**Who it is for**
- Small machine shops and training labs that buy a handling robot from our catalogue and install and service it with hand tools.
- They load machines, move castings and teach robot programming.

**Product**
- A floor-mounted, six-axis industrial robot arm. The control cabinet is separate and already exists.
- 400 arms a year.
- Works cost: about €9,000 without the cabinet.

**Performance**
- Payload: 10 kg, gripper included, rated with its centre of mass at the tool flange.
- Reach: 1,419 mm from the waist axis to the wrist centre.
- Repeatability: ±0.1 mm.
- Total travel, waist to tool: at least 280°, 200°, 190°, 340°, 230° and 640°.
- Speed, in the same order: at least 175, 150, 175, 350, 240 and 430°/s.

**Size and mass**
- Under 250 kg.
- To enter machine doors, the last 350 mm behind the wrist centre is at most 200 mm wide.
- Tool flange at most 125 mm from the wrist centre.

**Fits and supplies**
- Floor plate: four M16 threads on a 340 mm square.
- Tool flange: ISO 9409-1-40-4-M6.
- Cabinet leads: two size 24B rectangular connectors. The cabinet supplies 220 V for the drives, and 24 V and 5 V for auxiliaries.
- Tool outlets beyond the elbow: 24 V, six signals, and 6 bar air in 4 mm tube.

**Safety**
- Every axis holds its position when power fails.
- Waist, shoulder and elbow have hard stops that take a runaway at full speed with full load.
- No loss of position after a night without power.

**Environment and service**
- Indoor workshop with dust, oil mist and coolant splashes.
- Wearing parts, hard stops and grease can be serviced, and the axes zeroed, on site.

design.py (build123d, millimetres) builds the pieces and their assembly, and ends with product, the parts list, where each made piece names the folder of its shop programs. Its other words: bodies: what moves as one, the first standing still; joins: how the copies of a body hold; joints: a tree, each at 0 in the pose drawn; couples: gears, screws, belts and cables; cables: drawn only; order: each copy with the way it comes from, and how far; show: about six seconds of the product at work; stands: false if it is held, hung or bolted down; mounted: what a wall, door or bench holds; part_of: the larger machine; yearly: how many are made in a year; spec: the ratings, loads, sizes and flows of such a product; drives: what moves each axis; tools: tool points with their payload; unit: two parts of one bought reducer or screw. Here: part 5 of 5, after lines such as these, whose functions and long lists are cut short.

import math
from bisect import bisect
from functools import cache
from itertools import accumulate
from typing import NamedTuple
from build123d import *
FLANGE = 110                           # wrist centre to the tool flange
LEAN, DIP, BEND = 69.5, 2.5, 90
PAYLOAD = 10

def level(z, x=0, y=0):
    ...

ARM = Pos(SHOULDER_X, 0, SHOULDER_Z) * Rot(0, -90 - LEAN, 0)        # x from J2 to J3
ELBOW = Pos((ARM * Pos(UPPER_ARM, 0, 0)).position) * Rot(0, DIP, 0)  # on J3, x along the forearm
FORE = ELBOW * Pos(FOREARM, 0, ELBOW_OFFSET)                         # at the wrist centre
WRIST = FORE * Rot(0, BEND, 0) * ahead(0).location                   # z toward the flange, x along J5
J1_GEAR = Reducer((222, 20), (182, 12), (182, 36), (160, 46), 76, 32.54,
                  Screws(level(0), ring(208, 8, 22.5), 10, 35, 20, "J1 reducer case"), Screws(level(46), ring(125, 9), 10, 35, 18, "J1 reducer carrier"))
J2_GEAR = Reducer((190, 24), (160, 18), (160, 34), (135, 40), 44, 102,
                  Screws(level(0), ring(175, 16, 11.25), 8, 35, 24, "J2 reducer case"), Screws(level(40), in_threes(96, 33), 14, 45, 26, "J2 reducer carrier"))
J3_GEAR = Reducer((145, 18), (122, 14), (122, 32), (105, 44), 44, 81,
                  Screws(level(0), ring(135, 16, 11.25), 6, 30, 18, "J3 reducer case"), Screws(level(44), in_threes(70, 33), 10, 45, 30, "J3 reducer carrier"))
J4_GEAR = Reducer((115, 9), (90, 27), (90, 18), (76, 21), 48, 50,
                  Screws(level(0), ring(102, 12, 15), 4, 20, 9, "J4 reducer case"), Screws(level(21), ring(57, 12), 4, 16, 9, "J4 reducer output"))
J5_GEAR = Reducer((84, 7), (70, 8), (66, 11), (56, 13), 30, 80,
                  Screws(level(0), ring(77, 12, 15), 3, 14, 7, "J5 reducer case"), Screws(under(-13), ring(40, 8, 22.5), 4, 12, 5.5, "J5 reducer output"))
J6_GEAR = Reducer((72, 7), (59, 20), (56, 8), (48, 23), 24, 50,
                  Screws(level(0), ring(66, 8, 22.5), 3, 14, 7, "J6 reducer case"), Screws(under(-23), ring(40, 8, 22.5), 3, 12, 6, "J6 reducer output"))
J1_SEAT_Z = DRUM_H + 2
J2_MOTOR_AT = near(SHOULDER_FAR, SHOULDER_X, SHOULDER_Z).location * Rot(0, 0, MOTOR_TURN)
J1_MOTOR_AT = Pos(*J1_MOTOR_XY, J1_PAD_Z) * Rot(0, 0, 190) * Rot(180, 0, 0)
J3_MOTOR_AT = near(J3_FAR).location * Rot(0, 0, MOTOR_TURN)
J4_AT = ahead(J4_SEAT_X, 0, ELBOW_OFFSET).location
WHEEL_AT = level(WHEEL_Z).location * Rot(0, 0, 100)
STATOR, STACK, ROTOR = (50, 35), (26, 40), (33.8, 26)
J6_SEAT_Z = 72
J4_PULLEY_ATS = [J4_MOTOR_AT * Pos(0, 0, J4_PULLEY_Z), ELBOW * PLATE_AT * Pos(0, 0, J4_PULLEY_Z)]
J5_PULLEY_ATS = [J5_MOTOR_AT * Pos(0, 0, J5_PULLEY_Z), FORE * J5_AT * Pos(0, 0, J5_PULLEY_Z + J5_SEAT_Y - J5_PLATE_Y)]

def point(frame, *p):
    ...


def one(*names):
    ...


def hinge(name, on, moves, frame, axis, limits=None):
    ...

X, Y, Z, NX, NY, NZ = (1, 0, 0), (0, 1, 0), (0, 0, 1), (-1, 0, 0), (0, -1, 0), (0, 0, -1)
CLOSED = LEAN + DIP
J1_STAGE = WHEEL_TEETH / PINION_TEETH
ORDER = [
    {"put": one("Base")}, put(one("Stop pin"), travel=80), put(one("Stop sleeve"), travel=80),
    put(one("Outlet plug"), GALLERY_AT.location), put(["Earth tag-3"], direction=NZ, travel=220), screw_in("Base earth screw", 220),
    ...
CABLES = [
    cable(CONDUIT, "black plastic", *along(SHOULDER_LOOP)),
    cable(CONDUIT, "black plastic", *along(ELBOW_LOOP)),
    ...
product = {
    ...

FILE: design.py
    # The tool disc clears the forearm through the whole bend; the controller keeps the tool off the turret and the floor
    "joints": [
        hinge("waist", "base", "turret", level(J1_SEAT_Z).location, Z, [-160, 160]),
        hinge("shoulder", "turret", "upper arm", ARM, Y, [LEAN - 80, LEAN + 145]),
        hinge("elbow", "upper arm", "elbow", ELBOW, NY, [CLOSED - 75, CLOSED + 145]),
        hinge("roll", "elbow", "forearm", ELBOW * J4_AT, Z, [-190, 190]),
        hinge("bend", "forearm", "wrist", FORE, Y, [-130 - BEND, 130 - BEND]),
        hinge("twist", "wrist", "flange", WRIST * Pos(0, 0, J6_SEAT_Z), Z, [-360, 360]),
        hinge("J1 input", "turret", "J1 input", WHEEL_AT, Z), hinge("J1 motor", "turret", "J1 motor", J1_MOTOR_AT, NZ),
        hinge("J2 motor", "turret", "J2 motor", J2_MOTOR_AT, NZ), hinge("J3 motor", "elbow", "J3 motor", ELBOW * J3_MOTOR_AT, Z),
        hinge("J4 input", "elbow", "J4 input", J4_PULLEY_ATS[1], NZ), hinge("J4 motor", "elbow", "J4 motor", J4_PULLEY_ATS[0], NZ),
        hinge("J5 input", "forearm", "J5 input", J5_PULLEY_ATS[1], NZ), hinge("J5 motor", "forearm", "J5 motor", J5_PULLEY_ATS[0], NZ),
        hinge("J6 motor", "wrist", "J6 motor", WRIST * Pos(0, 0, STACK[0]), Z),
    ],
    "couples": [
        *({"follows": follows, "drive": drive, "ratio": sense * gear.ratio, "between": one(f"{follows[:2]} reducer input", f"{follows[:2]} reducer {output}"), "unit": True}
          for follows, drive, gear, sense, output in (("J1 input", "waist", J1_GEAR, 1, "carrier"), ("J2 motor", "shoulder", J2_GEAR, 1, "carrier"), ("J3 motor", "elbow", J3_GEAR, -1, "carrier"),
                                                      ("J4 input", "roll", J4_GEAR, -1, "output"), ("J5 input", "bend", J5_GEAR, -1, "output"), ("J6 motor", "twist", J6_GEAR, -1, "output"))),
        {"follows": "J1 motor", "drive": "J1 input", "ratio": -J1_STAGE, "between": one("Pinion", "Centre wheel")},
        {"follows": "J4 motor", "drive": "J4 input", "between": one("J4 motor pulley", "J4 shaft pulley"), "belt": "J4 belt-1"},
        {"follows": "J5 motor", "drive": "J5 input", "between": one("J5 pulley", "J5 gear pulley"), "belt": "J5 belt-1"},
    ],
    # The controller ramps shoulder and elbow at 430 degrees a second squared at most. With the payload that tilts the roll's bearing with 252 N m (99 at rest),
    # of the 258 that it may carry in service; a braked stop gives 330, under a third of its static rating
    # Each rating is the lesser of the reducer's, and of the motor's torque x ratio x 0.85 (strain wave: 0.75)
    "drives": [{"joint": joint, "by": by, "rated": rated, "peak": peak, "speed": speed, "brake": True} for joint, by, rated, peak, speed in (
        ("waist", one("Main servo", "Main servo rotor"), 485, 1225, 199.5), ("shoulder", ["Main servo-2", "Main servo rotor-2"], 550, 1500, 174),
        ("elbow", one("J3 servo", "J3 servo rotor"), 220, 612, 199.5), ("roll", one("J4 servo", "J4 servo rotor"), 39, 98, 392),
        ("bend", one("J5 servo", "J5 servo rotor"), 34, 74, 272), ("twist", one("J6 stator", "J6 rotor"), 15, 34, 480))],
    "tools": [{"on": "Tool flange-1", "at": point(WRIST, 0, 0, FLANGE), "payload_kg": PAYLOAD}],
    "cables": CABLES,
    "order": ORDER,
    "show": [{"move": {"waist": -45, "shoulder": 105, "elbow": 60, "bend": -47}, "seconds": 1.4},
             {"move": {"shoulder": 125, "elbow": 62, "bend": -65, "twist": 90}, "seconds": 0.7},
             {"move": {"waist": 20, "shoulder": 70, "elbow": 80, "roll": 120, "bend": -40, "twist": -90}, "seconds": 1.3},
             {"move": {"waist": 120, "shoulder": 120, "elbow": 62, "roll": 0, "bend": -60, "twist": -280}, "seconds": 1.3},
             {"move": {"waist": 0, "shoulder": 0, "elbow": 0, "roll": 0, "bend": 0, "twist": 0}, "seconds": 1.6}],
    "stands": False,
    "part_of": "robot cell",
    "mounted": one("Base"),
    "spec": {"grams": 173000, "loads": [{"on": "Tool disc-1", "newtons": 10 * PAYLOAD, "way": NZ}], "mates": [["Tool flange-1", "PCD 40"], ["Base-1", "holes 340"]]},
}
